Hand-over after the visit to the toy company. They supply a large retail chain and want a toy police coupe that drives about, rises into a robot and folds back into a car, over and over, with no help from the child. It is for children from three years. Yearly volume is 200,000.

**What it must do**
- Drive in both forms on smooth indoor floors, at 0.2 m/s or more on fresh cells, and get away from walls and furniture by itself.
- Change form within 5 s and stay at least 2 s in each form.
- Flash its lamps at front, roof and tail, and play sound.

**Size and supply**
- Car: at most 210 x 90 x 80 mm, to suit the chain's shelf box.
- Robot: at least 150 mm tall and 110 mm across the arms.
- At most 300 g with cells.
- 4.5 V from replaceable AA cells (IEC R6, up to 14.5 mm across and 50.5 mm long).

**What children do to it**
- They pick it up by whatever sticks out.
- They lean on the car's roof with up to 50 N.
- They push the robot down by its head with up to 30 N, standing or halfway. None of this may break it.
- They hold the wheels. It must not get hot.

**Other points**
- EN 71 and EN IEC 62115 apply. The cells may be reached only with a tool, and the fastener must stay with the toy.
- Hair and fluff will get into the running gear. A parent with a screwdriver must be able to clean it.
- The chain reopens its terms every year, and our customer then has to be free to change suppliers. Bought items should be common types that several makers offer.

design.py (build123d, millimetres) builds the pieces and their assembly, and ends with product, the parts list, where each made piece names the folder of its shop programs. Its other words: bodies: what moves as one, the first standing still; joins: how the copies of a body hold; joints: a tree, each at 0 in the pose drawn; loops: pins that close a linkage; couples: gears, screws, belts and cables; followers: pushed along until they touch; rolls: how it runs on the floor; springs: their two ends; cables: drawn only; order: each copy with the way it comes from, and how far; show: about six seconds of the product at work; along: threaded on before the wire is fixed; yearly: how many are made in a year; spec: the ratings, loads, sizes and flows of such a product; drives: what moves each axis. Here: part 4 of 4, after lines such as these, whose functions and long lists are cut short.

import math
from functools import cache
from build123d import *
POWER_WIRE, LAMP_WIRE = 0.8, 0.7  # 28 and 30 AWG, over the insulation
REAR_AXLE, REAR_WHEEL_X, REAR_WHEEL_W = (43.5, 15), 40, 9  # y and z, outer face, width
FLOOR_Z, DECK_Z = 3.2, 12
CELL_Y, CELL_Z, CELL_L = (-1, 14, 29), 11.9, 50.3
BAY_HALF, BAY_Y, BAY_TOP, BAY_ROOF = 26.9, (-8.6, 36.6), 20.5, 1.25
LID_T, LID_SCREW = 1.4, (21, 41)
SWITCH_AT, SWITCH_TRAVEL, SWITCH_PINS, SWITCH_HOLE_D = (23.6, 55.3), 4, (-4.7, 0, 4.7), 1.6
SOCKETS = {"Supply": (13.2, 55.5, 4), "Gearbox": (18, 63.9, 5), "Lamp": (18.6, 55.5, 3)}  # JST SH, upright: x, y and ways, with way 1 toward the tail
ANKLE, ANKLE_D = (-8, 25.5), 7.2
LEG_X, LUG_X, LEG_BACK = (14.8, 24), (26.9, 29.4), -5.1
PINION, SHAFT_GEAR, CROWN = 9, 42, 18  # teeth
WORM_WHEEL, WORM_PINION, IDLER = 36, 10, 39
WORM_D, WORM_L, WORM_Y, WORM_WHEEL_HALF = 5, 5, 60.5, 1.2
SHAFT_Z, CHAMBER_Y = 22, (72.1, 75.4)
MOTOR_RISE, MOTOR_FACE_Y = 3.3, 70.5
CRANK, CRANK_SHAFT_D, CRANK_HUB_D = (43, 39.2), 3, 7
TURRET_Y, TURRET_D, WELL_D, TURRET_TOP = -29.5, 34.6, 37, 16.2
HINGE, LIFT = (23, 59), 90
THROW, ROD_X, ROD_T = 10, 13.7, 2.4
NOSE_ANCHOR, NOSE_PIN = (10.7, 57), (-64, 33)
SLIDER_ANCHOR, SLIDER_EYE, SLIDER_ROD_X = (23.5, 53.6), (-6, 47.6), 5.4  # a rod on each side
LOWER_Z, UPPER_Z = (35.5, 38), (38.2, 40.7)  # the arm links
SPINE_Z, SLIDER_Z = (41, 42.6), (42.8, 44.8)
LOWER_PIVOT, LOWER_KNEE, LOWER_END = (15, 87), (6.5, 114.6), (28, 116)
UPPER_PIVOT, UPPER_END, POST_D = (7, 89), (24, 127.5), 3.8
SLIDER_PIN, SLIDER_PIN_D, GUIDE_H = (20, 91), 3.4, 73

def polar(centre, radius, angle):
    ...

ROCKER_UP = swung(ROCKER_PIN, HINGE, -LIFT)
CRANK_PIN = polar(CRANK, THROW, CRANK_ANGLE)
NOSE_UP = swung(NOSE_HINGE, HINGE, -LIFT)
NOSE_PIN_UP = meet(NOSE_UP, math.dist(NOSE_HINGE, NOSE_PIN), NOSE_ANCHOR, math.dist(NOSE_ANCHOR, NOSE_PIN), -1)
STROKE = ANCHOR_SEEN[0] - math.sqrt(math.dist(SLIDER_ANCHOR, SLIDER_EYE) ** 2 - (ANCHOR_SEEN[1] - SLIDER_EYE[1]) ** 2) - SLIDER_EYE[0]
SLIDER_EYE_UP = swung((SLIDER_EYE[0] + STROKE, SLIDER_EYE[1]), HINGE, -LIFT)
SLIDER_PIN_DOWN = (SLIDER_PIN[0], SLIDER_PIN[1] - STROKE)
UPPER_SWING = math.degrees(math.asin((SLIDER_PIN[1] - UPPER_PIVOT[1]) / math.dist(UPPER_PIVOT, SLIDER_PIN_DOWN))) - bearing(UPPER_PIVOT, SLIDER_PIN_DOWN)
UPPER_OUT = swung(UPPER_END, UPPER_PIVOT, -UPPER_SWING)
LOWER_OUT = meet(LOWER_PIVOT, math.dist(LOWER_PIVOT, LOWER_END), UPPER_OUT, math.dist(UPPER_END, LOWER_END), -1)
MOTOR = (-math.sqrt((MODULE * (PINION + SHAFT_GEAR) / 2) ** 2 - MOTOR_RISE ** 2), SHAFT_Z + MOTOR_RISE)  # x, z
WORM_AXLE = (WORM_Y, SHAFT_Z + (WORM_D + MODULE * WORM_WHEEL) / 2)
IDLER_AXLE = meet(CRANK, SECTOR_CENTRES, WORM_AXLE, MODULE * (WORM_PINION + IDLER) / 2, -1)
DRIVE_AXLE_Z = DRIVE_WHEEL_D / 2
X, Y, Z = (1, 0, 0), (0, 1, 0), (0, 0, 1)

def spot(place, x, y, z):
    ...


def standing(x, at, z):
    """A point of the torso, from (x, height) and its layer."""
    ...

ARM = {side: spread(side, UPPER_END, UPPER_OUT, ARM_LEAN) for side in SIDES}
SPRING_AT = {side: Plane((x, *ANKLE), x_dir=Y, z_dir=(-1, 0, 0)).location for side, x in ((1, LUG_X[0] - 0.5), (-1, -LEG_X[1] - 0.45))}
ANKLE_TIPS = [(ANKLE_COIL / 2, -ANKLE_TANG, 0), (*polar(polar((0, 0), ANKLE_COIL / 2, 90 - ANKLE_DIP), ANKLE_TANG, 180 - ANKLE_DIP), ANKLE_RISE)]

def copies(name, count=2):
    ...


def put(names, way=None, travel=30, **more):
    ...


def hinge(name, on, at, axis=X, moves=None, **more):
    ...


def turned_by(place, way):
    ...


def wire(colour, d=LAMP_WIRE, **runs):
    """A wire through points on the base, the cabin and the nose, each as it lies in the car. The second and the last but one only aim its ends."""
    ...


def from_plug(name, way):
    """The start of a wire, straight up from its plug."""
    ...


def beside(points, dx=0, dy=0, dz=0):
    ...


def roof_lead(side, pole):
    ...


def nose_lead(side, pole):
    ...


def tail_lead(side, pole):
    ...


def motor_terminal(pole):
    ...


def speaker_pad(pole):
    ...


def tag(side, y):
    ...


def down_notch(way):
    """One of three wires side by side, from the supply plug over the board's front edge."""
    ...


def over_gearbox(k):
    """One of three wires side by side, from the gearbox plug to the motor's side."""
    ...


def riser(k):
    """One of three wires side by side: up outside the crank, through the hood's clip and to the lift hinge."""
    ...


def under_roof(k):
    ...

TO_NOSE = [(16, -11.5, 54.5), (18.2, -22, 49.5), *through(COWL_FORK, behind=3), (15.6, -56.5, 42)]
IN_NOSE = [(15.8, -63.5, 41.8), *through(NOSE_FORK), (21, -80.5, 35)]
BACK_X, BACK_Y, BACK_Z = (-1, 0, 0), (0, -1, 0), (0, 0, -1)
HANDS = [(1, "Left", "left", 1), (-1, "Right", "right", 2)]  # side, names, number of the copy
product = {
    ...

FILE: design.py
    "joins": [
        *[[name, host, "press"] for host, names in {  # mostly on knurled steel
            "Foot plate-1": copies("Ankle pin"), "Chassis-1": ["Rear axle-1"], "Rear axle-1": copies("Rear clip"), "Battery door screw-1": ["Door washer-1"],
            "Gearbox frame-1": [*copies("Gear pin"), "Slider anchor pin-1", "Nose anchor pin-1"], "Gearbox cover-1": [*copies("Gear pin"), "Nose anchor pin-1"],
            "Motor shaft-1": ["Pinion-1"], "Long shaft-1": ["Shaft gear-1", "Worm-1", "Pinion-2"], "Crank-1": ["Crank shaft-1"],
            "Turret shaft-1": ["Crown gear-1", "Pinion-3"], "Drive axle-1": ["Crown gear-2", *copies("Drive wheel")], "Drive wheel-1": ["Tyre-1"], "Drive wheel-2": ["Tyre-2"],
            "Spine-1": ["Lift hinge pin-1", "Rocker pin-1"], "Cabin-1": ["Nose hinge pin-1"], "Slider-1": copies("Slider rod pin"), "Nose frame-1": ["Nose cross pin-1"],
            **{f"{Hand} carrier-1": [f"Upper link pin-{k}", f"Lower link pin-{k}"] for _, Hand, _, k in HANDS},
        }.items() for name in names],
        *[[name, host, "glue"] for host, names in {  # solvent cement for the trim, hot melt for lamps and speaker
            "Chassis-1": ["Speaker-1"], "Rear body-1": ["Rear glazing-1", "Tail lamp-1"],
            "Gearbox cover-1": ["Tail LED-1"], "Gearbox frame-1": ["Tail LED-2"], "Turret cover-1": ["Turret bridge-1"],
            "Torso-1": ["Torso insert-1"], "Cabin-1": ["Cabin glazing-1", "Face-1"], "Light bar-1": ["Blue lens-1", "Red lens-1", *copies("Roof LED")],
            "Nose-1": ["Grille-1", "Left fog lamp-1", "Right fog lamp-1"], "Nose frame-1": copies("Nose LED"),
            **{f"Rear wheel-{k}": [f"Rear hub cap-{k}"] for k in (1, 2)}, **{f"{Hand} carrier-1": [f"Front hub cap-{k}"] for _, Hand, _, k in HANDS},
        }.items() for name in names],
        *[[name, "Chassis-1", "stake"] for name in [*copies("Bridge contact"), *copies("End contact")]],  # the tags are folded over, not upset
        ["Switch-1", "Board-1", "solder"],
        *[join for name in SOCKETS for join in ([f"{name} socket-1", "Board-1", "solder"], [f"{name} plug-1", f"{name} socket-1", "press"])],
    ],
    "joints": [
        hinge("crank", "base", (0, *CRANK)),
        hinge("idler", "base", (0, *IDLER_AXLE)),
        hinge("worm wheel", "base", (0, *WORM_AXLE)),
        hinge("long shaft", "base", (0, WORM_Y, SHAFT_Z), Y),
        hinge("rotor", "base", (MOTOR[0], MOTOR_FACE_Y, MOTOR[1]), Y),
        hinge("turret shaft", "base", (0, TURRET_Y, TURRET_TOP), Z),
        hinge("turret", "turret shaft", (0, TURRET_Y, TURRET_TOP), Z),
        hinge("drive axle", "turret", (0, TURRET_Y, DRIVE_AXLE_Z)),
        {"name": "switch", "type": "slide", "on": "base", "moves": "switch", "at": [*SWITCH_AT, FLOOR_Z], "axis": list(Y), "range": [-SWITCH_TRAVEL, 0]},
        hinge("lift rod", "crank", (ROD_X + ROD_T / 2, *CRANK_PIN)),
        hinge("lift", "base", (0, *HINGE), moves="cabin"),
        hinge("nose", "cabin", (0, *NOSE_UP)),
        hinge("nose rod", "base", (0, *NOSE_ANCHOR)),
        {"name": "slider", "type": "slide", "on": "cabin", "moves": "slider", "at": standing(0, (0, GUIDE_H), SLIDER_Z[0]), "axis": list(Z), "range": [0, STROKE]},
        *[joint for side, Hand, hand, k in HANDS for joint in (
            hinge(f"{hand} slider rod", "base", (side * (SLIDER_ROD_X + ROD_T / 2), *SLIDER_ANCHOR)),
            hinge(f"{hand} upper link", "cabin", standing(side, UPPER_PIVOT, sum(UPPER_Z) / 2), Y),
            hinge(f"{hand} lower link", "cabin", standing(side, LOWER_PIVOT, sum(LOWER_Z) / 2), Y),
            hinge(f"{hand} arm", f"{hand} upper link", standing(side, UPPER_OUT, sum(UPPER_Z) / 2), Y),
            hinge(f"{hand} rear wheel", "base", (side * REAR_WHEEL_X, *REAR_AXLE)),
            hinge(f"{hand} ankle", "base", (side * sum(LEG_X) / 2, *ANKLE), moves=f"{hand} leg", range=[0, 88]))],
    ],
    "loops": [
        {"between": ["lift rod", "cabin"], "at": [ROD_X + ROD_T / 2, *ROCKER_UP], "axis": list(X)},
        {"between": ["nose rod", "nose"], "at": [0, *NOSE_PIN_UP], "axis": list(X)},
        *[loop for side, _, hand, _ in HANDS for loop in (
            {"between": [f"{hand} slider rod", "slider"], "at": [side * (SLIDER_ROD_X + ROD_T / 2), *SLIDER_EYE_UP], "axis": list(X)},
            {"between": [f"{hand} upper link", "slider"], "type": "slot", "at": standing(side, SLIDER_PIN_DOWN, sum(UPPER_Z) / 2), "axis": list(Y),
             "along": standing(side, polar((0, 0), 1, -UPPER_SWING), HINGE[1] - HINGE[0])},
            {"between": [f"{hand} lower link", f"{hand} arm"], "at": standing(side, LOWER_OUT, sum(LOWER_Z) / 2), "axis": list(Y)})],
    ],
    "couples": [
        {"follows": "worm wheel", "drive": "idler", "ratio": -IDLER / WORM_PINION, "between": ["Worm wheel-1", "Idler-1"]},
        {"follows": "long shaft", "drive": "worm wheel", "ratio": -WORM_WHEEL, "between": ["Worm-1", "Worm wheel-1"]},
        {"follows": "rotor", "drive": "long shaft", "ratio": -SHAFT_GEAR / PINION, "between": ["Pinion-1", "Shaft gear-1"]},
        {"follows": "turret shaft", "drive": "long shaft", "ratio": PINION / CROWN, "between": ["Crown gear-1", "Pinion-2"]},
        # Bump and go: the turret shaft's turns go into the wheels, or, when these are blocked, into the turret
        {"follows": "turret", "drive": "drive axle", "ratio": CROWN / PINION, "between": ["Pinion-3", "Crown gear-2"]},
    ],
    # The motor turns the idler steadily. Its sector bears on the clutch gear, 1 to 1, for half a crank turn, and runs on through each dwell until it bears again
    "followers": [{"joint": "idler", "between": ["Idler-1", "Clutch gear-1"], "toward": -1, "runs_on": 360},
                  *[{"joint": f"{hand} ankle", "between": [f"{Hand} leg-1", "Torso-1", "Torso insert-1"], "toward": -1} for _, Hand, hand, _ in HANDS]],
    "springs": [{"copy": f"Ankle spring-{k}", "from": [f"{hand} leg", spot(SPRING_AT[side], *ANKLE_TIPS[0])], "to": ["base", spot(SPRING_AT[side], *ANKLE_TIPS[1])]} for side, _, hand, k in HANDS],
    # It rolls on the turret's tyres and the rear wheels; the front wheels are dummies that stay clear of the floor
    "rolls": {"along": list(BACK_Y), "wheels": [["drive axle", "Tyre-1"], ["drive axle", "Tyre-2"], ["left rear wheel", "Rear wheel-1"], ["right rear wheel", "Rear wheel-2"]], "driven_by": "drive axle"},
    "drives": [{"joint": "crank", "by": ["Motor-1", "Motor shaft-1"], "rated": 0.13, "peak": 0.22, "speed": 55}],  # 655 to 1 to the idler, then 1 to 1 by its sector; the clutch slips at the peak

    # One rail: three AA cells through the supply plug, the slide switch, a 1.1 A resettable fuse and a Schottky diode against reversed cells, which leaves 4.1 V.
    # The motor hangs on it by the gearbox plug (0.25 A running, 0.75 A stalled, 28 AWG), behind its own resettable fuse that holds 0.3 A and trips by 0.6; the switch stops it.
    # The chip flashes three blue and three red lamps (8 mA each, 30 AWG; the upper four by the lamp plug) and pulses the speaker through a MOSFET and 15 ohm (0.18 A, 0.25 W at most).
    "cables": [
        wire("red", POWER_WIRE, base=[*from_plug("Supply", 1), (15.4, 53, 25.6), (21.4, 46.6, 24.2), (26, 39.6, 23.4), (28.2, 34, 23.4), *tag(1, CELL_Y[2])]),
        wire("black", POWER_WIRE, base=[*down_notch(2), (9.4, 44.6, 10.6), (0, 43.2, 10.4), (-14, 44, 10.6), (-21.4, 42.6, 11.2), (-25, 40, 14.6),
                                        (-27.4, 39, 20.4), (-28.2, 33, 23), (-28.2, 6, 23.2), *tag(-1, CELL_Y[0])]),
        wire("yellow", base=[*down_notch(3), (8, 45.4, 10.8), (2, 45.6, 10.6), *speaker_pad(-1)]),
        wire("yellow", base=[*down_notch(4), (7.4, 46.2, 10.6), *speaker_pad(1)]),
        wire("red", POWER_WIRE, base=[*from_plug("Gearbox", 4), *over_gearbox(0), (-11.4, 60, 43.6), (-15, 50, 40.6), (-17.4, 44.6, 35.8), *motor_terminal(1)]),
        wire("black", POWER_WIRE, base=[*from_plug("Gearbox", 5), *over_gearbox(-1), (-10.6, 59.4, 43.8), (-15.6, 49, 41.4), (-20.6, 43.6, 34), (-21.2, 43.2, 24), (-18.4, 43.5, 19.2), *motor_terminal(-1)]),
        wire("white", base=riser(0), cabin=[*under_roof(0), (12.3, -4.4, 56.4), *roof_lead(1, 1)]),
        wire("blue", base=riser(1), cabin=[*under_roof(1), (13, -6.6, 56.2), *roof_lead(1, -1)]),
        wire("red", base=riser(-1), cabin=[*under_roof(-1)[:2], (12, 5.5, 52.4), (8.6, 0, 57.2), (0, -3, 61.4), (-6, -5, 58.6), (-9.6, -8, 57), *roof_lead(-1, -1)]),
        wire("white", cabin=[*roof_lead(1, 1)[::-1], (9, -7, 57), (0, -6.6, 61.4), (-9, -7, 57), *roof_lead(-1, 1)]),
        *[wire("white" if pole > 0 else colour, cabin=[*roof_lead(side, pole)[::-1], *[(side * x, y, z) for x, y, z in beside(TO_NOSE, 0.4 * pole)]],
               nose=[*[(side * x, y, z) for x, y, z in beside(IN_NOSE, 0.4 * pole)], *nose_lead(side, pole)]) for side, colour in ((1, "blue"), (-1, "red")) for pole in (1, -1)],
        wire("white", base=[*from_plug("Gearbox", 2), (17.2, 64.6, 30), (13.4, 63.4, 40.4), *tail_lead(1, 1)]),
        wire("blue", base=[*from_plug("Gearbox", 1), (18, 65.2, 30), (15.2, 63.6, 40.4), *tail_lead(1, -1)]),
        wire("red", base=[*from_plug("Gearbox", 3), *over_gearbox(1), (-11.6, 64.6, 44.2), *tail_lead(-1, -1)]),
        wire("white", base=[*tail_lead(1, 1)[::-1], (9, 63.8, 45.2), (0, 63.4, 45.5), (-9, 63.6, 45.2), *tail_lead(-1, 1)]),
    ],
    "order": [
        {"group": "drive axle", "steps": [put("Drive axle"), put("Crown gear-2", X, 20), put("Drive wheel-1", BACK_X), put("Drive wheel-2", X), put("Tyre-1", BACK_X), put("Tyre-2", X)]},
        {"group": "turret shaft", "steps": [put("Turret shaft"), put("Pinion-3", BACK_Z)]},
        {"group": "turret top", "steps": [put("Turret cover"), put("@turret shaft", BACK_Z), put("Turret bridge", BACK_Z)]},
        {"group": "turret bottom", "steps": [put("Turret cup"), put("@drive axle", Z)]},
        {"group": "motor", "steps": [put(["Motor", "Motor shaft"]), put("Pinion-1", Y)]},
        {"group": "long shaft", "steps": [put("Long shaft"), put("Worm", Y), put("Shaft gear", Y), put("Pinion-2", BACK_Y)]},
        {"group": "gearbox", "steps": [
            put("Gearbox frame"), put("@motor", BACK_X), put("Motor strap", BACK_X), put(copies("Strap screw"), BACK_X), put(copies("Gear pin"), X), put("@long shaft", X),
            put("Worm wheel", X), put("Crank shaft", X), put("Clutch spring", X), put("Clutch gear", X), put("Idler", X), put("Gearbox cover", X), put(copies("Gearbox screw", 3), X),
            put("Crank", X), put("Lift rod", X), put("Crank screw", X), put("Tail LED-1", X), put("Tail LED-2", BACK_X)]},
        {"group": "battery door", "steps": [put("Battery door"), put("Door washer", Z)]},
        {"group": "board", "steps": [put("Board"), put([f"{name} socket" for name in SOCKETS], Z), put(["Switch", "Switch lever"], BACK_Z)]},
        *[{"group": f"{hand} arm", "steps": [
            put(f"{Hand} carrier"), put(f"Front hub cap-{k}", out), put(f"{Hand} door", out), put(copies("Door screw", 3 * k)[-3:], inward),
            put(f"Lower link-{k}", inward, 50), put(f"Lower link pin-{k}", BACK_Y), put(f"Upper link-{k}", Y), put(f"Upper link pin-{k}", Y),
            put(f"{Hand} gun", inward), put(f"Gun screw-{k}", inward)]}
          for side, Hand, hand, k in HANDS for out, inward in [(turned_by(ARM[side], (side, 0, 0)), turned_by(ARM[side], (-side, 0, 0)))]],
        {"group": "slider", "steps": [put("Slider"), put("Slider rod-1", X), put("Slider rod pin-1", X), put("Slider rod-2", BACK_X), put("Slider rod pin-2", BACK_X)]},
        {"group": "nose frame", "steps": [put("Nose frame"), put(copies("Nose LED"), Y)]},
        {"group": "nose", "steps": [put("Nose"), put("Grille", path=[[0, 3.5, 0], [0, 0, -40]]), put(["Left fog lamp", "Right fog lamp"], path=[[0, 3.5, 0], [0, 0, -30]])]},
        {"group": "cabin", "steps": [put("Cabin"), put("Cabin glazing", BACK_Y), put("Face", BACK_Y)]},
        {"group": "light bar", "steps": [put("Light bar"), put(copies("Roof LED"), BACK_Y)]},
        {"group": "upper body", "steps": [
            put("Torso"), put("Torso insert", Y), put("@left arm", Y, 50), put("@right arm", Y, 50), put("Spine", Y), put(copies("Torso screw", 4), Y), put("@slider", Y), put("Slider screw", Y),
            put("@nose frame", Z, 50), put("Nose rod", Y, 40), put("Nose cross pin", X), put("@cabin", Y, 50), put("Nose hinge pin", X),
            put("@light bar", Y), put(copies("Roof screw"), Y), put(["Blue lens", "Red lens"], Y), put("@nose", Z, 70), put(copies("Nose screw"), BACK_Z, 10)]},
        {"group": "rear body", "steps": [put("Rear body"), put("Rear glazing", BACK_Z, 70), put("Tail lamp", Y)]},
        put("Chassis"), put([*copies("Bridge contact"), *copies("End contact")], BACK_Z), put("Speaker", Z), put("@board", Z), put(copies("Board screw"), Z), put("Supply plug", Z),
        # The crown gear is pressed on while an anvil in the open well backs the shaft's bare end
        put("@turret top", BACK_Z), put("Crown gear-1", Z), put("@turret bottom", BACK_Z), put(copies("Turret screw"), BACK_Z),
        put("@gearbox", Z), put(copies("Gearbox foot screw", 3), Z), put("Gearbox plug", Z),
        put("Hood", path=[[0, 0, 7], [0, -60, 0]]), put(copies("Hood screw"), BACK_Z),
        put("Foot plate", Z), put(copies("Foot screw", 4), BACK_Z),
        put("@upper body", BACK_Y, 90), put("Lift hinge pin", BACK_X), put("Nose anchor pin", BACK_X), put("Slider anchor pin", BACK_X), put("Rocker pin", X), put("Lamp plug", Z, 10),
        put(["Left leg", "Right leg"], BACK_Y), put(copies("Ankle spring"), BACK_Y, 50), put("Ankle pin-1", X), put("Ankle pin-2", BACK_X),
        put("@rear body", Y, 90), put(copies("Body screw", 4), BACK_Z),
        put("Rear axle", X, 90), put("Rear wheel-1", X), put("Rear wheel-2", BACK_X),
        put("Rear clip-1", path=[[0, 5, 0], [30, 0, 0]]), put("Rear clip-2", path=[[0, 5, 0], [-30, 0, 0]]), put("Rear hub cap-1", X), put("Rear hub cap-2", BACK_X),
        put(copies("Cell", 3), BACK_Z),
        put("@battery door", path=[[0, 3.4, -0.75], [0, 0, -20]], turn={"at": [0, BAY_Y[0] - 1.5, FLOOR_Z + LID_T], "axis": list(X), "angle": -12}), put("Battery door screw", BACK_Z),
    ],
    "show": [{"move": {"switch": -SWITCH_TRAVEL}, "seconds": 0.2}, {"light": True, "seconds": 0.3}, {"move": {"idler": 0, "drive axle": 20}, "seconds": 0.1},
             {"move": {"idler": -180, "crank": 180, "drive axle": 480}, "seconds": 2}, {"move": {"idler": -360, "drive axle": 840}, "seconds": 1.5},
             {"move": {"idler": -540, "crank": 360, "drive axle": 1320}, "seconds": 2}],
    "spec": {"size": [125, 135, 170], "grams": 270, "volts": 4.5,  # standing; the mass is an estimate, with cells
             "work": [{"drive": "crank", "by": "motor", "out": "lift", "travel": LIFT, "newtons": 60, "rated": 130}]},
}
